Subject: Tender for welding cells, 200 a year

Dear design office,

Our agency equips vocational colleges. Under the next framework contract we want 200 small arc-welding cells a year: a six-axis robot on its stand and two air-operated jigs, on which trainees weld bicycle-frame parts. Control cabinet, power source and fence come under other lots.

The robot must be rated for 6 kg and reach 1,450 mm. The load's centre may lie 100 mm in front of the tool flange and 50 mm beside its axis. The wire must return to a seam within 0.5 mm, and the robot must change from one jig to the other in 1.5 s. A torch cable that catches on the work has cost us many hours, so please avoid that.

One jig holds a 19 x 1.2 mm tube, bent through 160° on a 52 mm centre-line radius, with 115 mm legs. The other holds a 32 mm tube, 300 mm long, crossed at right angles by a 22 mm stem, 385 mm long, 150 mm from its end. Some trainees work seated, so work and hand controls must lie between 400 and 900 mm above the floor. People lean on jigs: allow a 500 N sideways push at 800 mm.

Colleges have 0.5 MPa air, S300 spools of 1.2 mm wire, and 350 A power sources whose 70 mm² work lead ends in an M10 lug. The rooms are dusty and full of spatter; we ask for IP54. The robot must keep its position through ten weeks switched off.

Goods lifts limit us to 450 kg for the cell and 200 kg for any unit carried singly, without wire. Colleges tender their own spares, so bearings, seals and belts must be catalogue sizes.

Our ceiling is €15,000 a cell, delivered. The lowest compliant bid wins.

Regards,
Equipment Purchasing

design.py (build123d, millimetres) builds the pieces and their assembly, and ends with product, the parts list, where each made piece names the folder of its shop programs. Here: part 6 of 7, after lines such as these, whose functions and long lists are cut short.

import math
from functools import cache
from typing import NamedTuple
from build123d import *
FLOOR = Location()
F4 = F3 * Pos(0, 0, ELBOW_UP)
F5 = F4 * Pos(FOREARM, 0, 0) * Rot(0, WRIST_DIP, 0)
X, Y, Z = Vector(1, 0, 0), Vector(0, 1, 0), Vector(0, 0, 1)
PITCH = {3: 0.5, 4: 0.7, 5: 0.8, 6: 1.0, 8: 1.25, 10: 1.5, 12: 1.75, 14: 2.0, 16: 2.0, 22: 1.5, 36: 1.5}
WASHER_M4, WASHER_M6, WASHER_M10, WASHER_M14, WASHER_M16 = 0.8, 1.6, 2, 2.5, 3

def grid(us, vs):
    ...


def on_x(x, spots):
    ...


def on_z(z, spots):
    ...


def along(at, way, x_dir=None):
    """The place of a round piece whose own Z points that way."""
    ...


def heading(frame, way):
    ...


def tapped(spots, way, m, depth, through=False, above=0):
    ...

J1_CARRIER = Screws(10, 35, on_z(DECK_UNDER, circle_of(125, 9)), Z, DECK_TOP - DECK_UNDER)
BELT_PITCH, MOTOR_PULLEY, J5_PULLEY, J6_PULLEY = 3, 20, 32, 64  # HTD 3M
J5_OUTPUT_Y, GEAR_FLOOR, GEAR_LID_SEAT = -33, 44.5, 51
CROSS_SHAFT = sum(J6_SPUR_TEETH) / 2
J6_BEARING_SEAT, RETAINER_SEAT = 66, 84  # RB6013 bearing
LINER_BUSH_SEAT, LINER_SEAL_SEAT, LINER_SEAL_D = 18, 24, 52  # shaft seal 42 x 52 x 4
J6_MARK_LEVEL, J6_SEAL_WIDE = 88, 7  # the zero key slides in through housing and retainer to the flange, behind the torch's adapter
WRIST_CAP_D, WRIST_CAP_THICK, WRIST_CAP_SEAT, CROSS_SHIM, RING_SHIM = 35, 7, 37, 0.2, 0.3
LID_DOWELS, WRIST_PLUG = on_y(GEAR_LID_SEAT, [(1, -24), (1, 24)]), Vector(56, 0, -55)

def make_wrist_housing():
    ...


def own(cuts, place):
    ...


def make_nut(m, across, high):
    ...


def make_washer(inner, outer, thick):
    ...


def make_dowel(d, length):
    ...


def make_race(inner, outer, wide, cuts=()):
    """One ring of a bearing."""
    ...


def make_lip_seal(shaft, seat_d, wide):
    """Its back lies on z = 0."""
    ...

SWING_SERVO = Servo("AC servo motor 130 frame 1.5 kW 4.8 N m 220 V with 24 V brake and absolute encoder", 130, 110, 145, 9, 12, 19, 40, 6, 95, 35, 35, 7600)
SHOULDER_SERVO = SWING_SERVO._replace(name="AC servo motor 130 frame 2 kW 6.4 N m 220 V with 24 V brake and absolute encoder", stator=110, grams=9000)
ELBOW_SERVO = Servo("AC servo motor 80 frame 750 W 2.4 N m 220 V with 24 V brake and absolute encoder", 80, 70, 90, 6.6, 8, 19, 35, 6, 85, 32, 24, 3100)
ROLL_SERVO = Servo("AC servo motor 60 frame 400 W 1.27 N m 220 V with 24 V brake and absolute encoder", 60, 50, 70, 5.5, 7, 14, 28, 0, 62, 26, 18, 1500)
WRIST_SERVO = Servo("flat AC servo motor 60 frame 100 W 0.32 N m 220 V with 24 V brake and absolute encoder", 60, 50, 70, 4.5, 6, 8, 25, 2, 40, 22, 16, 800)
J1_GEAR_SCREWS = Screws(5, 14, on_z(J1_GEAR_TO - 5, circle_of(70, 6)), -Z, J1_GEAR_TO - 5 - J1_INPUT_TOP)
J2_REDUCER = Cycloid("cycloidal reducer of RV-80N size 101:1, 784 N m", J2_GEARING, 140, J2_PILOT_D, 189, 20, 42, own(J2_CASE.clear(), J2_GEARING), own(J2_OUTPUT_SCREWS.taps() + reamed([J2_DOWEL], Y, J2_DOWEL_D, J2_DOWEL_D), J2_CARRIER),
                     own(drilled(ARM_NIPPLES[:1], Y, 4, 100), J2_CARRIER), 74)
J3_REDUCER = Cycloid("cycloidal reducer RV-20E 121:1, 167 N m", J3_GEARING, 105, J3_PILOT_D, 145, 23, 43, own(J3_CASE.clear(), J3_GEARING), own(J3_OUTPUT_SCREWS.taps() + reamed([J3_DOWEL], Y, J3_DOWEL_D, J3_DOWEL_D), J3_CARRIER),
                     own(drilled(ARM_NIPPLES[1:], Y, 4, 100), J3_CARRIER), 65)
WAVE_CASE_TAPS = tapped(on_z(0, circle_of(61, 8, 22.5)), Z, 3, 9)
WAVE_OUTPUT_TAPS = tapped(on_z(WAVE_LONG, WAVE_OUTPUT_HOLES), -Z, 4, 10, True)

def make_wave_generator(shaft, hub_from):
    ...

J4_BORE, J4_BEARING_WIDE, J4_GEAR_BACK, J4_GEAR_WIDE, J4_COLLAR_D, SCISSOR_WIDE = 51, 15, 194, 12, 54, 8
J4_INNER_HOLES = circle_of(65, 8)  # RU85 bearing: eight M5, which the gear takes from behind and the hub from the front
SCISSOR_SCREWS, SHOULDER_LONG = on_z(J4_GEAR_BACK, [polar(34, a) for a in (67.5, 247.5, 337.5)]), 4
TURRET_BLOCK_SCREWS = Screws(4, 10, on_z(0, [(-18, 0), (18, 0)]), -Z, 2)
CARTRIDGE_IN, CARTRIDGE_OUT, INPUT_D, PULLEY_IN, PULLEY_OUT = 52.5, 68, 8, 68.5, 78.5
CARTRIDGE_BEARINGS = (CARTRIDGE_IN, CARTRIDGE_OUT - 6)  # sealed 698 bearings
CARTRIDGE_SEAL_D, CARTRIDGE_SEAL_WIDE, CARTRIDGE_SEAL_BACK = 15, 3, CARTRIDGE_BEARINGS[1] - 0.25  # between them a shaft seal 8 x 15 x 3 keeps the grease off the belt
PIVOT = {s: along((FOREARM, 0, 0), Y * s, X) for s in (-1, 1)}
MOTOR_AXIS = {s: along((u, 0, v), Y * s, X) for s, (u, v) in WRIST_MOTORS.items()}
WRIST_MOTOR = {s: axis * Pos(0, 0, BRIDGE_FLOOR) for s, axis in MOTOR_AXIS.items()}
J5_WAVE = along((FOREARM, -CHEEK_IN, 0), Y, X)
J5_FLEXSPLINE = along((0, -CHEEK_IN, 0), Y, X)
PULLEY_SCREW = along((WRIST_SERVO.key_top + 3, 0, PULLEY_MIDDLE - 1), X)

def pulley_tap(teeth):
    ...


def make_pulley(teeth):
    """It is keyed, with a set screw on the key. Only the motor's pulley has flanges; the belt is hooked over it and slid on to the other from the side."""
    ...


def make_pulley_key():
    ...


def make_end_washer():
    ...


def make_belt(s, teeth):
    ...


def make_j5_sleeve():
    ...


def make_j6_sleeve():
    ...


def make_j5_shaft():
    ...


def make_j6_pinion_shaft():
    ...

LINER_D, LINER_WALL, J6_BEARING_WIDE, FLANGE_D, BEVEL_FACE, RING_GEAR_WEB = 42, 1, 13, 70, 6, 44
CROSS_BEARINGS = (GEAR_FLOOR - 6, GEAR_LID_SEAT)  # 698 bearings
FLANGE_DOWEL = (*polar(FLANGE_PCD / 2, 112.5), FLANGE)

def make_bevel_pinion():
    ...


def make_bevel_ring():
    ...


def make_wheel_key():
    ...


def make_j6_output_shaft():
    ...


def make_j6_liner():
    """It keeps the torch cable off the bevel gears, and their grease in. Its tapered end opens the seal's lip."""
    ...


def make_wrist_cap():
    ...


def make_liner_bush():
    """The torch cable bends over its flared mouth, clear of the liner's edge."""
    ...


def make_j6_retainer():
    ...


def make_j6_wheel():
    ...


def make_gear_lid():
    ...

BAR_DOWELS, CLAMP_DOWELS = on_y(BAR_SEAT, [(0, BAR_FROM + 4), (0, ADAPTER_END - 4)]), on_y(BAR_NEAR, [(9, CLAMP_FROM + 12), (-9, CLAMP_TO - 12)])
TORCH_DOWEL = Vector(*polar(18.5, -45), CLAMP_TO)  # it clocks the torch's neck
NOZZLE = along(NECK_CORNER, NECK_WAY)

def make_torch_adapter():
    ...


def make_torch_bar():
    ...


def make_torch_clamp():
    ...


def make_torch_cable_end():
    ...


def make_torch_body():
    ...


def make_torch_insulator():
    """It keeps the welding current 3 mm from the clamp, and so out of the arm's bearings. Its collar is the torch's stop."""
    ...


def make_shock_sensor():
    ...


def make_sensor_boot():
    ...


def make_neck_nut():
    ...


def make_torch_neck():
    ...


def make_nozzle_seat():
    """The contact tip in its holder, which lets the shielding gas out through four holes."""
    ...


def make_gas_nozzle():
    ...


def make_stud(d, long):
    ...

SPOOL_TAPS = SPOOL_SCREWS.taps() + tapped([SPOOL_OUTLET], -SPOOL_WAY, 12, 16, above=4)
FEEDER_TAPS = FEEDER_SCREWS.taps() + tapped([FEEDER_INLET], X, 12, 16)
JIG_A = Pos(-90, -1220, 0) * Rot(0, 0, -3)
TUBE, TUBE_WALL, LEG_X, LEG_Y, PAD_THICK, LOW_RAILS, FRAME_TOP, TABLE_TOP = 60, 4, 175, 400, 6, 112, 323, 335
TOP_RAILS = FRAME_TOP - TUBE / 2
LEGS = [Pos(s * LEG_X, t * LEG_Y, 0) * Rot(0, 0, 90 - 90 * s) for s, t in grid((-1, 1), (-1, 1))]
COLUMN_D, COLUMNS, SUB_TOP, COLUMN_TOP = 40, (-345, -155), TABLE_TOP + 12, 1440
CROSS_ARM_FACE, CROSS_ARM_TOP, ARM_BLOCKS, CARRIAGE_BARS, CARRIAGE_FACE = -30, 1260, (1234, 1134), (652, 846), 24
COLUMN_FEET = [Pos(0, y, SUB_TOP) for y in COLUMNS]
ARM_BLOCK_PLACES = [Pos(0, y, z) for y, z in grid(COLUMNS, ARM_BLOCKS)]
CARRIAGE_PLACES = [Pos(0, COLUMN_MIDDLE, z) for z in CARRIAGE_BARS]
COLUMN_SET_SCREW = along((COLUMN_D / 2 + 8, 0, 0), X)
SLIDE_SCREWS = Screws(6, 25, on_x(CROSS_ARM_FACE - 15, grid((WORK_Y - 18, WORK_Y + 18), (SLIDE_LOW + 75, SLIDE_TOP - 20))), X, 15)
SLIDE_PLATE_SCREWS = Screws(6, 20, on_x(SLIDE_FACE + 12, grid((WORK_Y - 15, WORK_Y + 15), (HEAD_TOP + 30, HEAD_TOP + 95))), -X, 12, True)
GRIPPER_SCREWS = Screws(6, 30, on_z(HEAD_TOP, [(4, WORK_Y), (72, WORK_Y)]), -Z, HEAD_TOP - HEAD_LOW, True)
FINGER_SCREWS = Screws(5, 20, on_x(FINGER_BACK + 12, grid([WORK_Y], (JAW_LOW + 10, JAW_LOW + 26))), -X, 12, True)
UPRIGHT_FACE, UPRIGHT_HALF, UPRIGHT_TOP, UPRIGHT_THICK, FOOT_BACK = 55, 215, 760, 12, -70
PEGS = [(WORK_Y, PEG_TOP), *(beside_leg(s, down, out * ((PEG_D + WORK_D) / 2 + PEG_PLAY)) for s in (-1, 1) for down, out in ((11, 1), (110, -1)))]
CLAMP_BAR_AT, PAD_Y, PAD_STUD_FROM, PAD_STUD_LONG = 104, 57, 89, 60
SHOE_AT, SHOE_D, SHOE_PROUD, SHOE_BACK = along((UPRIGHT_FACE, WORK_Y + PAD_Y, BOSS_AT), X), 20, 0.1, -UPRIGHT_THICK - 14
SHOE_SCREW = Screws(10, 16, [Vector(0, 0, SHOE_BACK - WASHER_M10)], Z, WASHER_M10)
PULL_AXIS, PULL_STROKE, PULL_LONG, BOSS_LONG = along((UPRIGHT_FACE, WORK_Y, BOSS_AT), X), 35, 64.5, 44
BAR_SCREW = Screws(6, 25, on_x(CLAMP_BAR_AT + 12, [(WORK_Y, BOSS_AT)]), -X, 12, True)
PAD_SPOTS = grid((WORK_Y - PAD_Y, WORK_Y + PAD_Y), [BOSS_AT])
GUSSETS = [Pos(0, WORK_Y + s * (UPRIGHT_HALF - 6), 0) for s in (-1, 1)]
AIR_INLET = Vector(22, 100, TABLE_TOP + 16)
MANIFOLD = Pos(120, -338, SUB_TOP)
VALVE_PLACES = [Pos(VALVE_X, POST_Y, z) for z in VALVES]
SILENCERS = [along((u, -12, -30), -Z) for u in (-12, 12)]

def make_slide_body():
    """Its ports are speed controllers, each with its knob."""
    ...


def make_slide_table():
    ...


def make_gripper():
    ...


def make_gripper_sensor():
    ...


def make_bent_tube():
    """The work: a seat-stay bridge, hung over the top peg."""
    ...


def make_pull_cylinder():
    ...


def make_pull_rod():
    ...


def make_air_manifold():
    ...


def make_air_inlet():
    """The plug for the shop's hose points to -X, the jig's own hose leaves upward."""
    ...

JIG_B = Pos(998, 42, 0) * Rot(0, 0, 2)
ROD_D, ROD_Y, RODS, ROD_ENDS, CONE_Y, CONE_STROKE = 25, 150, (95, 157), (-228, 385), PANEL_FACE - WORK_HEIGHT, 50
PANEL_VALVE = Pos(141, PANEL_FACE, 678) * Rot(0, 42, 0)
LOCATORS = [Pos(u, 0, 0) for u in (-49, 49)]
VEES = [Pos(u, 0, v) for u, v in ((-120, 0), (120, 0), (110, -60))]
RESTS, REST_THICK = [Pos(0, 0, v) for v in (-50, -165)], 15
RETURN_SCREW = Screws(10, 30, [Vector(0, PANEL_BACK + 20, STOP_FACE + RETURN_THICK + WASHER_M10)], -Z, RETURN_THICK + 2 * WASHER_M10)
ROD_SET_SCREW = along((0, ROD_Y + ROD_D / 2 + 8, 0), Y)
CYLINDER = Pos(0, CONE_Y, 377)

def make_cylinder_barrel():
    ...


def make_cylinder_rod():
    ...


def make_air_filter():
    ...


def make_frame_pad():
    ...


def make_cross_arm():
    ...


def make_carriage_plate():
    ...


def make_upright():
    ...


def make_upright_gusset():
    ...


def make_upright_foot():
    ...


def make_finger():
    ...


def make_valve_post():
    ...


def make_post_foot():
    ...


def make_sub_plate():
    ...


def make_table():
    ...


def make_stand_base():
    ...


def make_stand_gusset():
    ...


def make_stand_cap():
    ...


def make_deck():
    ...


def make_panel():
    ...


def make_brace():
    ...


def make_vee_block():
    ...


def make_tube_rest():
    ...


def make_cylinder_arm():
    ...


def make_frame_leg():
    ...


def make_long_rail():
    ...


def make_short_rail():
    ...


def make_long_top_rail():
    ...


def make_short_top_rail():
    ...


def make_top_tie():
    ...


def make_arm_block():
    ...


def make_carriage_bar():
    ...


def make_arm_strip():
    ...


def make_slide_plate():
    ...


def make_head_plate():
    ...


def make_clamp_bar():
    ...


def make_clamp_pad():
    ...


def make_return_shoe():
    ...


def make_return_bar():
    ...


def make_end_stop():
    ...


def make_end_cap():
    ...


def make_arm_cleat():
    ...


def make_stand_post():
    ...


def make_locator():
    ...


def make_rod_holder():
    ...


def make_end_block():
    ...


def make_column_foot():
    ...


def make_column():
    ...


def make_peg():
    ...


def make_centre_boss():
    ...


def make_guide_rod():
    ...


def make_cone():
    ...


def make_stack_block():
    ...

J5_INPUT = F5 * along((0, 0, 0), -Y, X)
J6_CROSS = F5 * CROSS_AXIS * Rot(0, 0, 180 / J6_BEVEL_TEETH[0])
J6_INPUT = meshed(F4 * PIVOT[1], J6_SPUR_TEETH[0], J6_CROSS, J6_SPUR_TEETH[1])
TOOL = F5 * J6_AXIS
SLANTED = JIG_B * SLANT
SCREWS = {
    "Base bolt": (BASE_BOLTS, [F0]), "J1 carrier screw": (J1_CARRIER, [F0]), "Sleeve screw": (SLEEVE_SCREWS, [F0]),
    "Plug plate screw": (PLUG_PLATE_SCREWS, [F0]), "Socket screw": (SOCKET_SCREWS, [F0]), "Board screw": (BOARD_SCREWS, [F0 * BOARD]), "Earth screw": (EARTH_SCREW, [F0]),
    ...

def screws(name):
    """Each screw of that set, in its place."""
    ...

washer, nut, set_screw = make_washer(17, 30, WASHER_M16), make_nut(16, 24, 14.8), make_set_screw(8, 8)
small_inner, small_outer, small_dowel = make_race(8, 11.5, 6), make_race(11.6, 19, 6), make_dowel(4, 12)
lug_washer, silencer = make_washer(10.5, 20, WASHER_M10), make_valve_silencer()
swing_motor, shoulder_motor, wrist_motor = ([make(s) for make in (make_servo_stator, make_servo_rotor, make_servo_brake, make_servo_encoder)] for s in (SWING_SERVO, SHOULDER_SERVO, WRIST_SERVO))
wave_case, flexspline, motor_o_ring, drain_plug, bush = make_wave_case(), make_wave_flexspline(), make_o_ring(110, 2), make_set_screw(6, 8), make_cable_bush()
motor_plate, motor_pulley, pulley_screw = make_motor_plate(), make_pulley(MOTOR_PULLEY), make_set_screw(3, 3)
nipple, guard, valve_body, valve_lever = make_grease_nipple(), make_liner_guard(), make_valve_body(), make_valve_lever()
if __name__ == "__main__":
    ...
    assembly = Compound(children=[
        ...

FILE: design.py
        F4 * PIVOT[-1] * make_j5_sleeve(),  # J5 sleeve-1
        *[F4 * PIVOT[-1] * Pos(0, 0, z) * small_outer for z in CARTRIDGE_BEARINGS],  # J5 shaft bearing outer ring
        *[F4 * PIVOT[-1] * Pos(0, 0, z) * small_inner for z in CARTRIDGE_BEARINGS],  # J5 shaft bearing inner ring
        *[F4 * PIVOT[s] * along((0, 0, CARTRIDGE_SEAL_BACK), -Z) * make_lip_seal(INPUT_D, CARTRIDGE_SEAL_D, CARTRIDGE_SEAL_WIDE) for s in (-1, 1)],  # Input shaft seal
        J5_INPUT * make_j5_shaft(),  # J5 shaft-1
        J5_INPUT * make_pulley(J5_PULLEY),  # J5 pulley-1
        J5_INPUT * PULLEY_SCREW * pulley_screw,  # J5 pulley screw-1
        *[place * make_pulley_key() for place in (J5_INPUT, J6_INPUT)],  # Pulley key
        *[place * make_end_washer() for place in (J5_INPUT, J6_INPUT)],  # End washer
        F4 * J5_WAVE * wave_case,  # J5 circular spline-1
        F5 * J5_FLEXSPLINE * flexspline,  # J5 flexspline-1
        F5 * J5_FLEXSPLINE * make_wave_generator(INPUT_D, 9),  # J5 wave generator-1
        F4 * WRIST_MOTOR[1] * wrist_motor[0],  # J6 stator-1
        F4 * WRIST_MOTOR[1] * wrist_motor[1],  # J6 rotor-1
        F4 * WRIST_MOTOR[1] * wrist_motor[2],  # J6 brake-1
        F4 * WRIST_MOTOR[1] * wrist_motor[3],  # J6 encoder-1
        F4 * MOTOR_AXIS[1] * motor_pulley,  # J6 motor pulley-1
        F4 * MOTOR_AXIS[1] * PULLEY_SCREW * pulley_screw,  # J6 motor pulley screw-1
        F4 * make_belt(1, J6_PULLEY),  # J6 belt-1
        F4 * PIVOT[1] * make_j6_sleeve(),  # J6 sleeve-1
        *[F4 * PIVOT[1] * Pos(0, 0, z) * small_outer for z in CARTRIDGE_BEARINGS],  # J6 shaft bearing outer ring
        *[F4 * PIVOT[1] * Pos(0, 0, z) * small_inner for z in CARTRIDGE_BEARINGS],  # J6 shaft bearing inner ring
        J6_INPUT * make_j6_pinion_shaft(),  # J6 pinion shaft-1
        J6_INPUT * make_pulley(J6_PULLEY),  # J6 pulley-1
        J6_INPUT * PULLEY_SCREW * pulley_screw,  # J6 pulley screw-1
        F5 * make_wrist_housing(),  # Wrist housing-1
        F5 * make_gear_lid(),  # Gear lid-1
        *[F5 * along(p - Y * 6, Y) * small_dowel for p in LID_DOWELS],  # Gear lid dowel
        F5 * along((0, WRIST_CAP_SEAT, 0), Y) * make_wrist_cap(),  # Wrist cap-1
        F5 * along(WRIST_PLUG, -Z) * drain_plug,  # J6 drain plug-1
        *[screw for screw in screws("J6 grease plug")],  # J6 grease plug
        *[J6_CROSS * Pos(0, 0, z) * make_washer(16.5, 19, CROSS_SHIM) for z in (CROSS_BEARINGS[0] - CROSS_SHIM, CROSS_BEARINGS[1] + 6)],  # Cross shim
        TOOL * Pos(0, 0, J6_BEARING_SEAT - RING_SHIM) * make_washer(60.1, 70, RING_SHIM),  # Ring gear shim-1
        F4 * PIVOT[1] * Pos(0, 0, GEAR_LID_SEAT) * make_race(25, 28.8, 7),  # J5 support bearing inner ring-1
        F4 * PIVOT[1] * Pos(0, 0, GEAR_LID_SEAT) * make_race(28.9, 37, 7),  # J5 support bearing outer ring-1
        *[J6_CROSS * Pos(0, 0, z) * small_outer for z in CROSS_BEARINGS],  # Cross bearing outer ring
        *[J6_CROSS * Pos(0, 0, z) * small_inner for z in CROSS_BEARINGS],  # Cross bearing inner ring
        J6_CROSS * make_bevel_pinion(),  # Bevel pinion-1
        J6_CROSS * make_wheel_key(),  # Wheel key-1
        J6_CROSS * make_j6_wheel(),  # J6 wheel-1
        TOOL * Pos(0, 0, CROSS_SHAFT) * make_bevel_ring(),  # Bevel ring-1
        TOOL * make_j6_output_shaft(),  # J6 output shaft-1
        TOOL * make_j6_liner(),  # J6 liner-1
        TOOL * make_liner_bush(),  # Liner bush-1
        TOOL * Pos(0, 0, LINER_SEAL_SEAT) * make_lip_seal(LINER_D, LINER_SEAL_D, 4),  # Liner seal-1
        TOOL * Pos(0, 0, J6_BEARING_SEAT) * make_race(60, 74.8, J6_BEARING_WIDE),  # J6 bearing inner ring-1
        TOOL * Pos(0, 0, J6_BEARING_SEAT) * make_race(75, 90, J6_BEARING_WIDE),  # J6 bearing outer ring-1
        TOOL * make_j6_retainer(),  # J6 retainer-1
        TOOL * along((0, 0, J6_MARK_LEVEL), -Z) * make_lip_seal(FLANGE_D, 85, J6_SEAL_WIDE),  # J6 seal-1
        TOOL * Pos(FLANGE_DOWEL) * Pos(0, 0, -5) * make_dowel(4, 10),  # Flange dowel-1
        TOOL * make_torch_adapter(),  # Torch adapter-1
        TOOL * make_torch_bar(),  # Torch bar-1
        TOOL * make_torch_clamp(),  # Torch clamp-1
        *[TOOL * along(p - Y * 6, Y) * small_dowel for p in BAR_DOWELS],  # Torch bar dowel
        *[TOOL * along(p - Y * 6, Y) * small_dowel for p in CLAMP_DOWELS],  # Torch clamp dowel
        TOOL * Pos(TORCH_DOWEL - Z * 6) * make_dowel(4, 10),  # Torch dowel-1
        TOOL * make_torch_cable_end(),  # Torch cable end-1
        TOOL * make_torch_body(),  # Torch body-1
        TOOL * make_torch_insulator(),  # Torch insulator-1
        TOOL * make_shock_sensor(),  # Shock sensor-1
        TOOL * make_sensor_boot(),  # Sensor boot-1
        TOOL * make_neck_nut(),  # Neck nut-1
        TOOL * make_torch_neck(),  # Torch neck-1
        TOOL * NOZZLE * make_nozzle_seat(),  # Contact tip-1
        TOOL * NOZZLE * make_gas_nozzle(),  # Gas nozzle-1
        *[JIG_A * place * make_frame_pad() for place in LEGS],  # Frame pad
        *[JIG_A * place * make_frame_leg() for place in LEGS],  # Frame leg
        *[JIG_A * Pos(s * LEG_X, 0, LOW_RAILS) * make_long_rail() for s in (-1, 1)],  # Long rail
        *[JIG_A * Pos(0, s * LEG_Y, LOW_RAILS) * make_short_rail() for s in (-1, 1)],  # Short rail
        *[JIG_A * Pos(s * LEG_X, 0, TOP_RAILS) * make_long_top_rail() for s in (-1, 1)],  # Long top rail
        *[JIG_A * Pos(0, s * LEG_Y, TOP_RAILS) * make_short_top_rail() for s in (-1, 1)],  # Short top rail
        JIG_A * make_table(),  # Table-1
        JIG_A * make_sub_plate(),  # Sub plate-1
        *[JIG_A * place * make_column_foot() for place in COLUMN_FEET],  # Column foot
        *[JIG_A * place * Pos(0, 0, 30) * COLUMN_SET_SCREW * set_screw for place in COLUMN_FEET],  # Column set screw
        *[JIG_A * Pos(0, y, 0) * make_column() for y in COLUMNS],  # Column
        JIG_A * make_top_tie(),  # Top tie-1
        *[JIG_A * place * make_carriage_bar() for place in CARRIAGE_PLACES],  # Carriage bar
        *[JIG_A * Pos(0, y, z) * Rot(0, 0, 90 * s) * COLUMN_SET_SCREW * set_screw for s, y in zip((-1, 1), COLUMNS) for z in CARRIAGE_BARS],  # Carriage set screw
        JIG_A * make_carriage_plate(),  # Carriage plate-1
        *[JIG_A * place * make_arm_block() for place in ARM_BLOCK_PLACES],  # Arm block
        *[JIG_A * place * COLUMN_SET_SCREW * set_screw for place in ARM_BLOCK_PLACES],  # Arm set screw
        JIG_A * make_cross_arm(),  # Cross arm-1
        JIG_A * make_arm_strip(),  # Arm strip-1
        JIG_A * make_slide_body(),  # Slide body-1
        JIG_A * make_slide_table(),  # Slide table-1
        JIG_A * make_slide_plate(),  # Slide plate-1
        JIG_A * make_head_plate(),  # Head plate-1
        JIG_A * make_gripper(),  # Gripper-1
        JIG_A * make_gripper_sensor(),  # Gripper sensor-1
        JIG_A * make_finger(),  # Finger-1
        JIG_A * make_upright_foot(),  # Upright foot-1
        JIG_A * make_upright(),  # Upright-1
        *[JIG_A * place * make_upright_gusset() for place in GUSSETS],  # Upright gusset
        *[JIG_A * along(p, X) * make_peg() for p in on_x(UPRIGHT_FACE, PEGS)],  # Peg
        JIG_A * PULL_AXIS * make_centre_boss(),  # Centre boss-1
        JIG_A * PULL_AXIS * make_pull_cylinder(),  # Pull cylinder-1
        JIG_A * PULL_AXIS * make_pull_rod(),  # Pull rod-1
        JIG_A * make_clamp_bar(),  # Clamp bar-1
        *[JIG_A * along(p, X) * make_clamp_pad() for p in on_x(0, PAD_SPOTS)],  # Clamp pad
        *[JIG_A * along(p, X) * make_stud(6, PAD_STUD_LONG) for p in on_x(PAD_STUD_FROM + PAD_STUD_LONG, PAD_SPOTS)],  # Pad stud
        JIG_A * SHOE_AT * make_return_shoe(),  # Return shoe-1
        *[place * lug_washer for place in SHOE_SCREW.washers(JIG_A * SHOE_AT, WASHER_M10)],  # Shoe washer
        JIG_A * make_bent_tube(),  # Bent tube-1
        JIG_A * make_post_foot(),  # Post foot-1
        JIG_A * make_valve_post(),  # Valve post-1
        *[JIG_A * place * valve_body for place in VALVE_PLACES],  # Hand valve
        *[JIG_A * place * valve_lever for place in VALVE_PLACES],  # Hand valve lever
        *[JIG_A * place * port * silencer for place in VALVE_PLACES for port in SILENCERS],  # Hand valve silencer
        JIG_A * Pos(AIR_INLET) * make_air_inlet(),  # Air inlet-1
        JIG_A * MANIFOLD * make_air_manifold(),  # Air manifold-1
        JIG_B * make_stand_base(),  # Stand base-1
        JIG_B * make_stand_post(),  # Stand post-1
        *[JIG_B * Rot(0, 0, 90 * k) * make_stand_gusset() for k in range(4)],  # Stand gusset
        JIG_B * make_stand_cap(),  # Stand cap-1
        JIG_B * make_air_filter(),  # Air filter-1
        JIG_B * make_deck(),  # Deck-1
        JIG_B * make_panel(),  # Panel-1
        JIG_B * make_brace(),  # Brace-1
        JIG_B * PANEL_VALVE * valve_body,  # Panel valve-1
        JIG_B * PANEL_VALVE * valve_lever,  # Panel valve lever-1
        *[JIG_B * PANEL_VALVE * port * silencer for port in SILENCERS],  # Panel valve silencer
        *[SLANTED * place * make_locator() for place in LOCATORS],  # Locator
        *[SLANTED * place * make_vee_block() for place in VEES],  # Vee block

        SLANTED * RESTS[0] * make_tube_rest(),  # Tube rest-1
        SLANTED * RESTS[1] * make_end_stop(),  # End stop-1
        SLANTED * make_return_bar(),  # Return bar-1
        *[place * lug_washer for depth in (WASHER_M10, RETURN_SCREW.grip) for place in RETURN_SCREW.washers(SLANTED, depth)],  # Return washer
        SLANTED * along(RETURN_SCREW.at(RETURN_SCREW.grip)[0], -Z) * make_nut(10, 16, 8.4),  # Return nut-1
        SLANTED * make_stack_block(),  # Stack block-1
        SLANTED * make_rod_holder(),  # Rod holder-1
        *[SLANTED * Pos(u, ROD_Y, 0) * make_guide_rod() for u in RODS],  # Guide rod
        SLANTED * make_end_block(),  # End block-1
        SLANTED * make_end_cap(),  # End cap-1
        SLANTED * make_arm_cleat(),  # Arm cleat-1
        *[SLANTED * Pos(u, 0, v) * ROD_SET_SCREW * set_screw for u, v in grid(RODS, [-70])],  # Rod set screw
        SLANTED * make_cylinder_arm(),  # Cylinder arm-1
        SLANTED * CYLINDER * make_cylinder_barrel(),  # Cylinder barrel-1
        SLANTED * CYLINDER * make_cylinder_rod(),  # Cylinder rod-1
        SLANTED * Pos(0, CONE_Y, 0) * make_cone(),  # Cone-1
        *[screw for screw in screws("Base bolt")],  # Base bolt
        *[screw for screw in screws("J1 carrier screw")],  # J1 carrier screw
        *[screw for screw in screws("Sleeve screw")],  # Sleeve screw
        *[screw for screw in screws("Well cover screw")],  # Well cover screw
        *[screw for screw in screws("Zero plate screw")],  # Zero plate screw
        *[screw for screw in screws("J2 draw bolt")],  # J2 draw bolt
        *[screw for screw in screws("J3 draw bolt")],  # J3 draw bolt
        *[screw for screw in screws("J4 generator screw")],  # J4 generator screw
        *[screw for screw in screws("J5 generator screw")],  # J5 generator screw
        *[screw for screw in screws("Hood screw")],  # Hood screw
        *[screw for screw in screws("Plug plate screw")],  # Plug plate screw
        *[screw for screw in screws("Socket screw")],  # Socket screw
        *[screw for screw in screws("Board screw")],  # Board screw
        *[screw for screw in screws("Earth screw")],  # Earth screw
        *[screw for screw in screws("Base saddle screw")],  # Base saddle screw
        *[screw for screw in screws("Turret saddle screw")],  # Turret saddle screw
        *[screw for screw in screws("J5 end screw")],  # J5 end screw
        *[screw for screw in screws("J6 end screw")],  # J6 end screw
        *[screw for screw in screws("J1 gear screw")],  # J1 gear screw
        *[screw for screw in screws("J1 case screw")],  # J1 case screw
        *[screw for screw in screws("J1 motor screw")],  # J1 motor screw
        *[screw for screw in screws("J2 case screw")],  # J2 case screw
        *[screw for screw in screws("J2 motor screw")],  # J2 motor screw
        *[screw for screw in screws("Tail cover screw")],  # Tail cover screw
        *[screw for screw in screws("Turret block screw")],  # Turret block screw
        *[screw for screw in screws("Side clip screw")],  # Side clip screw
        *[screw for screw in screws("Front clip screw")],  # Front clip screw
        *[screw for screw in screws("Spool arm screw")],  # Spool arm screw
        *[screw for screw in screws("Spool screw")],  # Spool screw
        *[screw for screw in screws("J2 output screw")],  # J2 output screw
        *[screw for screw in screws("J3 output screw")],  # J3 output screw
        *[screw for screw in screws("Saddle screw")],  # Saddle screw
        *[screw for screw in screws("J3 case screw")],  # J3 case screw
        *[screw for screw in screws("J3 motor screw")],  # J3 motor screw
        *[screw for screw in screws("Elbow lid screw")],  # Elbow lid screw
        *[screw for screw in screws("Far cover screw")],  # Far cover screw
        *[screw for screw in screws("Web cover screw")],  # Web cover screw
        *[screw for screw in screws("J4 bearing screw")],  # J4 bearing screw
        *[screw for screw in screws("Shelf screw")],  # Shelf screw
        *[screw for screw in screws("Feeder screw")],  # Feeder screw
        *[screw for screw in screws("Elbow block screw")],  # Elbow block screw
        *[screw for screw in screws("J4 reducer screw")],  # J4 reducer screw
        *[screw for screw in screws("J4 motor screw")],  # J4 motor screw
        *[screw for screw in screws("J4 bracket screw")],  # J4 bracket screw
        *[screw for screw in screws("Cable guide screw")],  # Cable guide screw
        *[screw for screw in screws("J4 pinion screw")],  # J4 pinion screw
        *[screw for screw in screws("J4 gear screw")],  # J4 gear screw
        *[screw for screw in screws("J4 hub screw")],  # J4 hub screw
        *[screw for screw in screws("Forearm screw")],  # Forearm screw
        *[screw for screw in screws("Near cover screw")],  # Near cover screw
        *[screw for screw in screws("Far cheek screw")],  # Far cheek screw
        *[screw for screw in screws("J5 plate screw")],  # J5 plate screw
        *[screw for screw in screws("J6 plate screw")],  # J6 plate screw
        *[screw for screw in screws("J5 motor screw")],  # J5 motor screw
        *[screw for screw in screws("J6 motor screw")],  # J6 motor screw
        *[screw for screw in screws("J5 case screw")],  # J5 case screw
        *[screw for screw in screws("J6 sleeve screw")],  # J6 sleeve screw
        *[screw for screw in screws("J5 output screw")],  # J5 output screw
        *[screw for screw in screws("Gear lid screw")],  # Gear lid screw
        *[screw for screw in screws("Retainer screw")],  # Retainer screw
        *[screw for screw in screws("Ring gear screw")],  # Ring gear screw
        *[screw for screw in screws("Flange screw")],  # Flange screw
        *[screw for screw in screws("Torch bar screw")],  # Torch bar screw
        *[screw for screw in screws("Torch clamp screw")],  # Torch clamp screw
        *[screw for screw in screws("Pinch screw")],  # Pinch screw
        *[screw for screw in screws("Table screw")],  # Table screw
        *[screw for screw in screws("Sub plate screw")],  # Sub plate screw
        *[screw for screw in screws("Column foot screw")],  # Column foot screw
        *[screw for screw in screws("Tie screw")],  # Tie screw
        *[screw for screw in screws("Arm block screw")],  # Arm block screw
        *[screw for screw in screws("Strip screw")],  # Strip screw
        *[screw for screw in screws("Carriage screw")],  # Carriage screw
        *[screw for screw in screws("Slide screw")],  # Slide screw
        *[screw for screw in screws("Slide plate screw")],  # Slide plate screw
        *[screw for screw in screws("Head plate screw")],  # Head plate screw
        *[screw for screw in screws("Gripper screw")],  # Gripper screw
        *[screw for screw in screws("Finger screw")],  # Finger screw
        *[screw for screw in screws("Peg screw")],  # Peg screw
        *[screw for screw in screws("Boss screw")],  # Boss screw
        *[screw for screw in screws("Pull cylinder screw")],  # Pull cylinder screw
        *[screw for screw in screws("Clamp bar screw")],  # Clamp bar screw
        *[screw for screw in screws("Shoe screw")],  # Shoe screw
        *[screw for screw in screws("End cap screw")],  # End cap screw
        *[screw for screw in screws("Cleat screw")],  # Cleat screw
        *[screw for screw in screws("Return bar screw")],  # Return bar screw
        *[screw for screw in screws("Return screw")],  # Return screw
        *[screw for screw in screws("Gusset screw")],  # Gusset screw
        *[screw for screw in screws("Upright screw")],  # Upright screw
        *[screw for screw in screws("Upright foot screw")],  # Upright foot screw
        *[screw for screw in screws("Near gusset screw")],  # Near gusset screw
        *[screw for screw in screws("Far gusset screw")],  # Far gusset screw
        *[screw for screw in screws("Post screw")],  # Post screw
        *[screw for screw in screws("Post foot screw")],  # Post foot screw
        *[screw for screw in screws("Valve screw")],  # Valve screw
        *[screw for screw in screws("Manifold screw")],  # Manifold screw
        *[screw for screw in screws("Deck screw")],  # Deck screw
        *[screw for screw in screws("Panel screw")],  # Panel screw
        *[screw for screw in screws("Brace screw")],  # Brace screw
        *[screw for screw in screws("Brace foot screw")],  # Brace foot screw
        *[screw for screw in screws("Filter screw")],  # Filter screw
        *[screw for screw in screws("Panel valve screw")],  # Panel valve screw
        *[screw for screw in screws("Locator screw")],  # Locator screw
        *[screw for screw in screws("Vee screw")],  # Vee screw
        *[screw for screw in screws("Stack screw")],  # Stack screw
        *[screw for screw in screws("Rest screw")],  # Rest screw
        *[screw for screw in screws("Holder screw")],  # Holder screw
        *[screw for screw in screws("End block screw")],  # End block screw
    ])

    # ------------------------------------------------------------ pieces, body by body
    STEEL, C45, GEAR_STEEL, ALUMINIUM, SHEET, A356 = "mild steel S235", "steel C45", "alloy steel 42CrMo4", "aluminium 6061-T6", "aluminium 5052-H32", "aluminium A356"
    WHITE, BLACK, ANODISED, BRIGHT = "white paint", "black paint", "aluminium", "steel"

    SCREW_FINISHES = {"J2 output screw": WHITE, "J3 output screw": WHITE, **dict.fromkeys(("Base bolt", "Carriage screw", "Locator screw", "Peg screw", "Post foot screw", "Retainer screw"), "blackened steel")}

    def made(material, finish, count=1, taps=()):
        return {"material": material, "finish": finish, "count": count, **threads(taps)}

    def threads(cuts):
        return {"threads": [{"male": False, "d": c.d, "pitch": PITCH[c.d], "from": list(c.at), "to": list(c.at + c.way * c.depth)} for c in cuts if c.kind == "tap"]} if cuts else {}

    def stud(d, pitch, start, end):
        return {"threads": [{"male": True, "d": d, "pitch": pitch, "from": [0, 0, start], "to": [0, 0, end]}]}

    def bought(name, grams, material="steel", finish=BRIGHT, count=1, taps=(), **words):
        return {"bought": name, "grams": grams, "material": material, "finish": finish, "count": count, **threads(taps), **words}

    def standard(name, count=1):
        return {"bought": name, "count": count}

    def fasteners(*names):
        return {name: {**standard(f"{'ISO10642' if kind.sunk else 'ISO4762'} M{kind.m}x{kind.length}", len(kind.spots) * len(frames)), "finish": SCREW_FINISHES.get(name, "zinc steel")}
                for name in names for kind, frames in [SCREWS[name]]}

    def motor(axis, servo):
        return {f"{axis} stator": bought(servo.name, 0.55 * servo.grams, finish=BLACK), f"{axis} brake": bought(servo.name, 0.18 * servo.grams, finish=BLACK),
                f"{axis} encoder": bought(servo.name, 0.02 * servo.grams, "plastic", "black plastic")}

    def rotor(axis, servo):
        return {f"{axis} rotor": bought(servo.name, 0.25 * servo.grams, taps=servo.end_tap)}

    def pulley(teeth, grams):
        return bought(f"timing pulley HTD 3M {teeth} teeth, bore 8 with keyway", grams, "aluminium", ANODISED, taps=pulley_tap(teeth))

    def pulley_fixings(axis):
        return {"Pulley key": bought("parallel key DIN 6885 A 2 x 2 x 8", 0.25), f"{axis} pulley screw": standard("ISO4026 M3x3"),
                "End washer": bought("countersunk shaft end washer 12 x 2 for M3", 1.5), **fasteners(f"{axis} end screw")}

    HAN, SIGNAL_HAN = "Han 10B modular connector, 6 poles 40 A and 20 poles 16 A: bulkhead socket and hood", "Han 6B modular connector, 50 poles 4 A: bulkhead socket and hood"
    RV50C = "hollow cycloidal reducer RV-50C 32.54:1, 490 N m"
    WAVE = "flat strain wave reducer size 20, 50:1, 21 N m, with crossed roller output bearing and tapped output flange"
    B6811, SPOOL_HOOD, SWIVEL = "thin ball bearing 6811 55 x 72 x 9", "wire spool holder with hood, for S300 spools", "swivel conduit fitting 90 degrees M36 for 36 mm conduit"
    RU85, RB6013, BEVELS = "crossed roller bearing RU85 55 x 120 x 15", "crossed roller bearing RB6013 60 x 90 x 13", "module 1, hardened and lapped"
    FEEDER, TORCH = "MIG feeder unit with four rolls and gas valve, 24 V 80 W", "MIG torch 350 A for a hollow wrist, with rotary cable coupling and shock sensor"
    AIR_SLIDE, GRIPPER, PULL, ROUND_CYLINDER, VALVE = "air cylinder with slide table 25 x 75", "air clamp head 20 with reed sensor", "non-rotating compact air cylinder 40 x 35", "round air cylinder ISO 6432 20 x 50", "hand lever valve 5/2 G1/8"
    B698, B6805 = "sealed ball bearing 698-2RS 8 x 19 x 6", "sealed ball bearing 6805-2RS 25 x 37 x 7"
    GUARD, NIPPLE, BUSH = "wire liner coupling with kink spring", "grease nipple DIN 71412 M8", "rubber cable bush 6 x 9"

    PIECES = {
        "floor": {
            "Floor plate": made(STEEL, BLACK), "Pedestal column": made(STEEL, BLACK), "Top plate": made(STEEL, BLACK), "Anchor stud": standard("ROD M16x55", 2), "Anchor washer": standard("ISO7089 M16", 2),
            "Anchor nut": standard("ISO4032 M16", 2), "Base dowel": standard("ISO2338 12x24", 2), "Base": made("cast iron", BLACK), "Base washer": standard("ISO7089 M16", 4), "Base nut": standard("ISO4032 M16", 4),
            "Cable sleeve": made(C45, BRIGHT), "Stop pin": made(STEEL, "blackened steel"), "Stop buffer": bought("polyurethane sleeve 24 x 31 x 40, 90 Shore A", 13, "rubber", "black rubber"), "Sleeve liner": made("PA12", "black plastic", 2),
            "Stop set screw": standard("ISO4026 M6x16"), "Base harness saddle": made("PA12", "black plastic"), **fasteners("Base saddle screw"),
            "Base harness insert": bought("slit rubber clamp insert for leads of 16, 14, 10 and 6 mm in a row", 12, "rubber", "black rubber"),
            "J1 grease nipple": bought(NIPPLE, 6, "brass", "brass", **stud(8, 1.25, 0, -7)), "Grease port O-ring": standard("ORING 6x2"), "Plug plate": made(STEEL, BLACK),
            "Panel socket": bought(HAN, 180, "aluminium", "grey paint"), "Signal socket": bought(SIGNAL_HAN, 150, "aluminium", "grey paint"), "Signal hood": bought(SIGNAL_HAN, 180, "aluminium", "grey paint"),
            "Weld socket": bought("welding panel socket 50-70, 400 A", 90, "brass", "black plastic", **stud(24, 1.5, 0, -11)),
            "Weld socket nut": bought("lock nut M24x1.5", 15, "brass", "brass", threads=[{"male": False, "d": 24, "pitch": 1.5, "from": [0, 0, 0], "to": [0, 0, 6]}]),
            "Gas inlet": bought("bulkhead push-in coupling 6 mm, M12x1", 22, "brass", "chrome", **stud(12, 1, 0, -14)),
            "Gas inlet nut": bought("lock nut M12x1", 4.5, "brass", "chrome", threads=[{"male": False, "d": 12, "pitch": 1, "from": [0, 0, 0], "to": [0, 0, 4]}]),
            "Sleeve O-ring": standard("ORING 46x3"), "Carrier O-ring": standard("ORING 80x3"), "Earth lug": bought("crimp ring terminal M5, 4 mm2", 2, "copper", "zinc steel"),
            "Earth lock washer": bought("toothed lock washer DIN 6798 A M5", 0.25, finish="zinc steel"), **fasteners("Earth screw"),
            "Plug hood": bought(HAN, 220, "aluminium", "grey paint"), "Standoff": standard("STANDOFF M3x8", 4), "Battery board": made("FR4", "green plastic"),
            "J1 reducer carrier": bought(RV50C, 8000, taps=J1_CARRIER.taps()), **fasteners("Base bolt", "J1 carrier screw", "Sleeve screw", "Plug plate screw", "Socket screw", "Board screw"),
            "Frame pad": made(STEEL, BLACK, 4), "Frame leg": made(STEEL, BLACK, 4), "Long rail": made(STEEL, BLACK, 2), "Short rail": made(STEEL, BLACK, 2), "Long top rail": made(STEEL, BLACK, 2),
            "Short top rail": made(STEEL, BLACK, 2), "Table": made(ALUMINIUM, ANODISED), "Sub plate": made(ALUMINIUM, ANODISED), "Column foot": made(ALUMINIUM, ANODISED, 2), "Column set screw": standard("ISO4026 M8x8", 2),
            "Column": made(C45, "chrome", 2), "Top tie": made(ALUMINIUM, ANODISED), "Carriage bar": made(ALUMINIUM, ANODISED, 2), "Carriage set screw": standard("ISO4026 M8x8", 4), "Carriage plate": made(ALUMINIUM, ANODISED),
            "Arm block": made(ALUMINIUM, BLACK, 4), "Arm set screw": standard("ISO4026 M8x8", 4), "Cross arm": made(ALUMINIUM, ANODISED), "Arm strip": made(ALUMINIUM, ANODISED),
            "Slide body": bought(AIR_SLIDE, 1500, "aluminium", ANODISED, taps=SLIDE_SCREWS.taps()), "Upright foot": made(ALUMINIUM, ANODISED), "Upright": made(ALUMINIUM, ANODISED), "Upright gusset": made(ALUMINIUM, ANODISED, 2),
            "Peg": made(C45, "zinc steel", len(PEGS)), "Centre boss": made(ALUMINIUM, ANODISED), "Pull cylinder": bought(PULL, 360, "aluminium", ANODISED),
            "Bent tube": bought("bent steel tube 19 x 1.2, the work", 190, prop=True), "Post foot": made(ALUMINIUM, ANODISED), "Valve post": made(ALUMINIUM, ANODISED),
            "Hand valve": bought(VALVE, 130, "aluminium", ANODISED, 3), "Hand valve lever": bought(VALVE, 50, "plastic", "black plastic", 3), "Hand valve silencer": bought(VALVE, 4, "brass", "brass", 6),
            "Air manifold": bought("air manifold, one inlet and three outlets of 8 mm", 80, "aluminium", "black paint"), "Air inlet": bought("air coupling plug on a stud block, outlet 8 mm", 60, "brass", "chrome", **stud(8, 1.25, 0, -10)),
            **fasteners("Table screw", "Sub plate screw", "Column foot screw", "Tie screw", "Arm block screw", "Strip screw", "Carriage screw", "Slide screw", "Peg screw", "Boss screw", "Pull cylinder screw", "Gusset screw",
                        "Upright screw", "Upright foot screw", "Near gusset screw", "Far gusset screw", "Post screw", "Post foot screw", "Valve screw", "Manifold screw"),
            "Stand base": made(STEEL, BLACK), "Stand post": made(STEEL, BLACK), "Stand gusset": made(STEEL, BLACK, 4), "Stand cap": made(STEEL, BLACK), "Air filter": bought("air filter and regulator G1/4 on its bracket", 380, "aluminium", ANODISED),
            "Deck": made(ALUMINIUM, ANODISED), "Panel": made(ALUMINIUM, ANODISED), "Brace": made(ALUMINIUM, ANODISED), "Panel valve": bought(VALVE, 130, "aluminium", ANODISED), "Panel valve lever": bought(VALVE, 50, "plastic", "black plastic"),
            "Panel valve silencer": bought(VALVE, 4, "brass", "brass", 2),
            "Return shoe": made("copper", "copper"), "Shoe washer": standard("ISO7089 M10"), "Return bar": made("copper", "copper"), "Return washer": standard("ISO7089 M10", 2), "Return nut": standard("ISO4032 M10"),
            "End stop": made(ALUMINIUM, ANODISED), "End cap": made(ALUMINIUM, ANODISED), "Arm cleat": made(ALUMINIUM, ANODISED), **fasteners("Shoe screw", "Return bar screw", "Return screw", "End cap screw", "Cleat screw"),
            "Locator": made(ALUMINIUM, ANODISED, 2), "Vee block": made(ALUMINIUM, ANODISED, 3), "Tube rest": made(ALUMINIUM, ANODISED), "Stack block": made(ALUMINIUM, ANODISED), "Rod holder": made(ALUMINIUM, ANODISED), "Guide rod": made(C45, "chrome", 2),
            "End block": made(ALUMINIUM, ANODISED), "Rod set screw": standard("ISO4026 M8x8", 2), "Cylinder arm": made(ALUMINIUM, ANODISED), "Cylinder barrel": bought(ROUND_CYLINDER, 170, "aluminium", ANODISED, **stud(22, 1.5, 0, -12)),
            **fasteners("Deck screw", "Panel screw", "Brace screw", "Brace foot screw", "Filter screw", "Panel valve screw", "Locator screw", "Vee screw", "Rest screw", "Stack screw", "Holder screw", "End block screw")},
        "turret": {
            "Turret": made("ductile iron", WHITE), "J1 reducer case": bought(RV50C, 5700), "Sleeve seal": bought("shaft seal 46 x 62 x 7", 14, "rubber NBR", "black rubber"), **motor("J1", SWING_SERVO),
            "J2 reducer case": bought(J2_REDUCER.name, 2700), "J2 O-ring": standard("ORING 155x3"), **motor("J2", SHOULDER_SERVO), "Tail cover": made(SHEET, WHITE),
            "Turret plug block": bought("plug block for six keyed motor and encoder plugs", 70, "plastic", "black plastic", taps=TURRET_BLOCK_SCREWS.taps()),
            "Conduit swivel": bought(SWIVEL, 20, "plastic", "black plastic", **stud(36, 1.5, 0, -9)), "Angled conduit fitting": bought(SWIVEL, 75, "plastic", "black plastic"), "P-clip": bought("P-clip 16 mm", 8, finish="zinc steel", count=2),
            "J1 gear bearing outer ring": bought(B6811, 47), "J1 drain plug": standard("ISO4026 M6x8"), "Well cover": made("PA12", "black plastic"), "Well grommet": bought("split rubber grommet for two leads of 8 and two of 6 mm", 4, "rubber", "black rubber"),
            "Zero plate": made(SHEET, ANODISED), **fasteners("Well cover screw", "Zero plate screw", "Turret saddle screw"),
            "Turret harness saddle": made("PA12", "black plastic"), "Turret harness insert": bought("slit rubber clamp insert for a bundle of 16, 14, 10 and 6 mm", 25, "rubber", "black rubber"),
            "J1 O-ring": standard("ORING 177x3"), "J1 motor O-ring": standard("ORING 110x2"), "J2 motor O-ring": standard("ORING 110x2"), "J2 drain plug": standard("ISO4026 M6x8"),
            "Blind plug": standard("ISO4026 M8x8"), "Spool arm": made(STEEL, BLACK), "Spool hood": bought(SPOOL_HOOD, 2100, "plastic", "black plastic", taps=SPOOL_TAPS), "Spool lid": bought(SPOOL_HOOD, 600, "plastic", "black plastic"),
            "Spool liner guard": bought(GUARD, 70, **stud(12, 1.75, 0, -12)),
            **fasteners("J1 case screw", "J1 motor screw", "J2 case screw", "J2 motor screw", "Tail cover screw", "Turret block screw", "Side clip screw", "Front clip screw", "Spool arm screw", "Spool screw")},
        "J1 input": {"J1 reducer input": bought(RV50C, 900, taps=J1_GEAR_SCREWS.taps()), "J1 centre gear": made(GEAR_STEEL, BRIGHT), "J1 gear bearing inner ring": bought(B6811, 36), **fasteners("J1 gear screw")},
        "J1 rotor": {**rotor("J1", SWING_SERVO), "J1 pinion": made(GEAR_STEEL, BRIGHT), "J1 pinion set screw": standard("ISO4026 M5x5")},
        "J2 rotor": {**rotor("J2", SHOULDER_SERVO), "J2 reducer input": bought(J2_REDUCER.name, 300), **fasteners("J2 draw bolt")},
        "arm": {
            "Lower arm": made(A356, WHITE), "J2 reducer carrier": bought(J2_REDUCER.name, 4300, taps=J2_REDUCER.output_holes), "J3 reducer carrier": bought(J3_REDUCER.name, 2700, taps=J3_REDUCER.output_holes),
            "Arm grease nipple": bought(NIPPLE, 6, "brass", "brass", 2, **stud(8, 1.25, 0, -7)), "Conduit saddle": made("PA12", "black plastic", 2), "Conduit cap": made("PA12", "black plastic", 2),
            "J2 output washer": {**standard("ISO7089 M14", 6), "finish": WHITE}, "J3 output washer": {**standard("ISO7089 M10", 6), "finish": WHITE},
            "J2 dowel": bought("hardened diamond locating pin 10 x 20, shank m6, head e7", 10), "J3 dowel": bought("hardened diamond locating pin 8 x 16, shank m6, head e7", 5),
            "Conduit cap screw": standard("TAPPING 4.2x16", 4), "Saddle washer": standard("ISO7089 M6", 4), **fasteners("J2 output screw", "J3 output screw", "Saddle screw")},
        "elbow": {
            "Elbow housing": made(A356, WHITE), "J3 reducer case": bought(J3_REDUCER.name, 1700), "J3 O-ring": standard("ORING 119x3"), **motor("J3", ELBOW_SERVO), "Elbow lid": made(A356, WHITE), "Far cover": made(SHEET, WHITE),
            "Web cover": made(SHEET, WHITE), "Elbow grease nipple": bought("bulkhead grease nipple M8 with a connector for 4 mm tube", 9, "brass", "brass", **stud(8, 1.25, 0, -7)),
            "Straight conduit fitting": bought("conduit fitting M36 for 36 mm conduit", 45, "plastic", "black plastic", **stud(36, 1.5, 0, -11)),
            "Elbow plug block": bought("plug block for eleven keyed motor, encoder and feeder plugs", 130, "plastic", "black plastic"), "J4 bracket": made(ALUMINIUM, ANODISED), **motor("J4", ROLL_SERVO),
            "J4 bracket dowel": standard("ISO2338 6x16", 2), "Pinion hood": made("PA12", "black plastic"), "Gear cup": made(ALUMINIUM, ANODISED), "J4 drain plug": standard("ISO4026 M6x8"), **fasteners("Hood screw"),
            "Gear cup seal": bought("shaft seal 54 x 62 x 4", 5, "rubber NBR", "black rubber"), "Gear cup plug": standard("ISO4026 M6x6"),
            "J4 circular spline": bought(WAVE, 330, taps=WAVE_CASE_TAPS), "J4 bearing outer ring": bought(RU85, 600), "J4 seal": bought("shaft seal 115 x 130 x 8", 35, "rubber NBR", "black rubber"), "Feeder shelf": made(ALUMINIUM, WHITE),
            "Feeder case": bought(FEEDER, 4800, finish=BLACK, taps=FEEDER_TAPS), "Feeder door": bought(FEEDER, 700, "plastic", "#2848b0 plastic"), "Feeder latch": bought(FEEDER, 60, finish="chrome"),
            "Feeder connector": bought(FEEDER, 240, "brass", "brass"), "Feeder liner guard": bought(GUARD, 70, **stud(12, 1.75, 0, -12)),
            "Cable guide": made("PA12", "black plastic"), "Cable guide washer": standard("ISO7089 M4", 2), "Cable bush": bought("split rubber grommet 26 mm for two leads of 6 mm", 7, "rubber", "black rubber"), **fasteners("Cable guide screw"),
            "Guide bush": bought(BUSH, 0.5, "rubber", "black rubber", 2), "J3 motor O-ring": standard("ORING 74x1.5"), "J3 drain plug": standard("ISO4026 M6x8"),
            **fasteners("J3 case screw", "J3 motor screw", "Elbow lid screw", "Far cover screw", "Web cover screw", "J4 bearing screw", "Shelf screw", "Feeder screw", "Elbow block screw", "J4 reducer screw", "J4 motor screw", "J4 bracket screw")},
        "J3 rotor": {**rotor("J3", ELBOW_SERVO), "J3 reducer input": bought(J3_REDUCER.name, 300), **fasteners("J3 draw bolt")},
        "J4 pinion": {"J4 flexspline": bought(WAVE, 150, taps=WAVE_OUTPUT_TAPS), "J4 pinion": made(GEAR_STEEL, BRIGHT), **fasteners("J4 pinion screw")},
        "J4 rotor": {**rotor("J4", ROLL_SERVO), "J4 wave generator": bought(WAVE, 110), **fasteners("J4 generator screw")},
        "forearm": {
            "J4 bearing inner ring": bought(RU85, 350, taps=tapped(on_z(0, J4_INNER_HOLES), Z, 5, J4_BEARING_WIDE)), "J4 gear": made(GEAR_STEEL, BRIGHT), "J4 hub": made(C45, BRIGHT), "Forearm": made(A356, WHITE),
            "J4 scissor gear": made(GEAR_STEEL, BRIGHT), "Spring pin": standard("ISO2338 5x12", 4), "Scissor spring": made("spring steel", BRIGHT, 4), "Scissor screw": bought("shoulder screw 5 x 4, M4", 3, count=len(SCISSOR_SCREWS), **stud(4, 0.7, 0, -7)),
            "Lead carrier": made("PA12", "black plastic"), "Carrier ring": made("PA12", "black plastic"), "Carrier ring screw": standard("TAPPING 2.9x16", 2),
            "Near cheek cover": made(A356, WHITE), "Far cheek cover": made(A356, WHITE), "Blanking plug": bought("rubber blanking plug 10 mm", 1, "rubber", "white rubber", 4), "Motor plate": made(STEEL, "zinc steel", 2),
            **motor("J5", WRIST_SERVO), **motor("J6", WRIST_SERVO), "J5 belt": bought("timing belt HTD 696-3M-6", 11, "rubber", "black rubber"), "J6 belt": bought("timing belt HTD 606-3M-6", 10, "rubber", "black rubber"),
            "J5 sleeve": made(ALUMINIUM, ANODISED), "J6 sleeve": made(C45, BRIGHT), "J5 shaft bearing outer ring": bought(B698, 5, count=2), "J6 shaft bearing outer ring": bought(B698, 5, count=2),
            "J5 circular spline": bought(WAVE, 330, taps=WAVE_CASE_TAPS), "J5 support bearing inner ring": bought(B6805, 8),
            "Input shaft seal": bought("shaft seal 8 x 15 x 3", 1, "rubber NBR", "black rubber", 2),
            **fasteners("J4 gear screw", "J4 hub screw", "Forearm screw", "Near cover screw", "Far cheek screw", "J5 plate screw", "J6 plate screw", "J5 motor screw", "J6 motor screw", "J5 case screw", "J6 sleeve screw")},
        "J5 rotor": {**rotor("J5", WRIST_SERVO), "J5 motor pulley": pulley(MOTOR_PULLEY, 7), "J5 motor pulley screw": standard("ISO4026 M3x3")},
        "J5 input": {"J5 shaft": made(C45, BRIGHT), "J5 shaft bearing inner ring": bought(B698, 2.3, count=2), "J5 pulley": pulley(J5_PULLEY, 18), **pulley_fixings("J5"), "J5 wave generator": bought(WAVE, 100), **fasteners("J5 generator screw")},
        "J6 rotor": {**rotor("J6", WRIST_SERVO), "J6 motor pulley": pulley(MOTOR_PULLEY, 7), "J6 motor pulley screw": standard("ISO4026 M3x3")},
        "J6 input": {"J6 pinion shaft": made(GEAR_STEEL, BRIGHT), "J6 shaft bearing inner ring": bought(B698, 2.3, count=2), "J6 pulley": pulley(J6_PULLEY, 75), **pulley_fixings("J6")},
        "wrist": {
            "Wrist housing": made(A356, WHITE), "J5 flexspline": bought(WAVE, 150, taps=WAVE_OUTPUT_TAPS), "Gear lid": made(ALUMINIUM, WHITE), "J5 support bearing outer ring": bought(B6805, 14), "Cross bearing outer ring": standard("BEARING 698", 2),
            "J6 bearing outer ring": bought(RB6013, 170), "J6 retainer": made(C45, "blackened steel"), "J6 seal": bought("shaft seal 70 x 85 x 7", 18, "rubber NBR", "black rubber"),
            "Gear lid dowel": standard("ISO2338 4x12", 2), "Wrist cap": bought("end cap seal 35 x 7", 5, "rubber NBR", "black rubber"), "J6 drain plug": standard("ISO4026 M6x8"), "Cross shim": bought("bearing shim 16.5 x 19 x 0.2", 0.11, count=2),
            "Liner bush": made("PA12", "black plastic"), "Liner seal": bought("shaft seal 42 x 52 x 4", 5, "rubber NBR", "black rubber"), **fasteners("J5 output screw", "Gear lid screw", "J6 grease plug", "Retainer screw")},
        "J6 cross shaft": {"Bevel pinion": bought(f"bevel pinion shaft 14 teeth, {BEVELS}", 16), "Wheel key": bought("parallel key DIN 6885 2 x 2 x 6", 0.2), "J6 wheel": made(GEAR_STEEL, BRIGHT), "Cross bearing inner ring": standard("BEARING 698", 2)},
        "flange": {
            "J6 output shaft": made(C45, BRIGHT), "J6 liner": made("stainless steel 304", BRIGHT), "Bevel ring": bought(f"bevel ring gear 70 teeth, {BEVELS}", 400), "J6 bearing inner ring": bought(RB6013, 130), "Flange dowel": standard("ISO2338 4x10"),
            "Ring gear shim": bought("shim ring 60 x 70 x 0.3", 2.4), "Torch bar dowel": standard("ISO2338 4x12", 2), "Torch clamp dowel": standard("ISO2338 4x12", 2), "Torch dowel": standard("ISO2338 4x10"),
            "Torch adapter": made(ALUMINIUM, ANODISED), "Torch bar": made(ALUMINIUM, ANODISED), "Torch clamp": made(ALUMINIUM, ANODISED), "Torch cable end": bought(TORCH, 120, "rubber", "black plastic"),
            "Torch body": bought(TORCH, 450, "brass", "brass"), "Torch insulator": bought(TORCH, 30, "plastic", "black plastic"), "Shock sensor": bought(TORCH, 260, "aluminium", ANODISED), "Sensor boot": bought(TORCH, 40, "rubber", "black rubber"), "Neck nut": bought(TORCH, 150, "brass", "brass"),
            "Torch neck": bought(TORCH, 160, "copper", "black plastic"), "Contact tip": bought(TORCH, 70, "copper", "brass"), "Gas nozzle": bought(TORCH, 60, "copper", "chrome"),
            **fasteners("Ring gear screw", "Flange screw", "Torch bar screw", "Torch clamp screw", "Pinch screw")},
        "press": {
            "Slide table": bought(AIR_SLIDE, 750, "aluminium", ANODISED, taps=SLIDE_PLATE_SCREWS.taps()), "Slide plate": made(ALUMINIUM, ANODISED), "Head plate": made(ALUMINIUM, ANODISED),
            "Gripper": bought(GRIPPER, 520, "aluminium", ANODISED, taps=GRIPPER_SCREWS.taps() + FINGER_SCREWS.taps()), "Gripper sensor": bought(GRIPPER, 50, "plastic", "black plastic"), "Finger": made(ALUMINIUM, ANODISED),
            **fasteners("Slide plate screw", "Head plate screw", "Gripper screw", "Finger screw")},
        "tube clamp": {"Pull rod": bought(PULL, 160, taps=own(BAR_SCREW.taps(), PULL_AXIS)), "Clamp bar": made(ALUMINIUM, BLACK), "Clamp pad": made("acetal (POM)", "yellow plastic", 2), "Pad stud": standard("ROD M6x60", 2), **fasteners("Clamp bar screw")},
        "cone": {"Cylinder rod": bought(ROUND_CYLINDER, 60, **stud(8, 1.25, -86, -102)), "Cone": made(C45, "zinc steel")}}
    EVERY, BODIES = {}, {body: [] for body in PIECES}
    for body, pieces in PIECES.items():
        for name, piece in pieces.items():
            before = EVERY[name]["count"] if name in EVERY else 0
            EVERY[name] = {**piece, "count": before + piece["count"]}
            BODIES[body] += [f"{name}-{k + 1}" for k in range(before, EVERY[name]["count"])]

    def copies(*names):
        """All copies of these pieces; a name with a number or a group stands for itself."""
        return [copy for name in names for copy in ([f"{name}-{k + 1}" for k in range(EVERY[name]["count"])] if name in EVERY else [name])]

    # ------------------------------------------------------------ order of assembly
    def put(names, frame=FLOOR, way=Z, travel=120):
        return {"put": copies(*names.split(", ")), "from": list(heading(frame, way)), "travel": travel}

    def led_in(names, frame, *moves):
        return {"put": copies(*names.split(", ")), "path": [list(heading(frame, move)) for move in moves]}

    def numbered(name, start, end):
        return ", ".join(f"{name}-{k}" for k in range(start, end + 1))

    def driven(*names):
        return [put(name, frames[0], -kind.way, kind.length + 2) for name in names for kind, frames in [SCREWS[name]]]

    def first(names):
        return {"put": copies(*names.split(", "))}

    def group(name, *steps):
        return {"group": name, "steps": list(steps)}

    def servo(axis):
        return first(f"{axis} stator, {axis} rotor, {axis} brake, {axis} encoder")

    def bearing(name, k=1):
        return f"{name} inner ring-{k}, {name} outer ring-{k}"

    def wrist_drive(axis, s):
        out = F4 * PIVOT[s]
        return [group(f"{axis} motor", servo(axis), put(f"Motor plate-{1 + (s > 0)}", out, Z, 40), *driven(f"{axis} motor screw"), put(f"{axis} motor pulley", out, Z, 20), put(f"{axis} motor pulley screw", F4, X, 10)),
                put(f"@{axis} motor", out), *driven(f"{axis} plate screw"), {**first(f"{axis} belt"), "in_place": "wound"}]

    def cartridge(axis, k, shaft, place, *more):
        return group(f"{axis} cartridge", first(f"{axis} sleeve"), put(f"Input shaft seal-{k}", place, Z, 20), put(bearing(f"{axis} shaft bearing"), place, -Z, 20), put(bearing(f"{axis} shaft bearing", 2), place, Z, 20),
                     put(shaft, place, -Z, 40), *more)

    def keyed_pulley(axis, k, place, reach):
        return [put(f"Pulley key-{k}", place, X, 5), put(f"{axis} pulley", place, Z, 20), put(f"End washer-{k}", place, Z, 10), *driven(f"{axis} end screw"), put(f"{axis} pulley screw", place, X, reach)]

    def geared_motor(axis, place):
        return group(f"{axis} motor", servo(axis), put(f"{axis} motor O-ring", place, Z, 50), put(f"{axis} reducer input", place, Z, 40), *driven(f"{axis} draw bolt"))

    pedestal = [first("Floor plate"), put("Pedestal column"), put("Top plate"), put("Base dowel"), put("Anchor stud"), put("Anchor washer"), put("Anchor nut")]
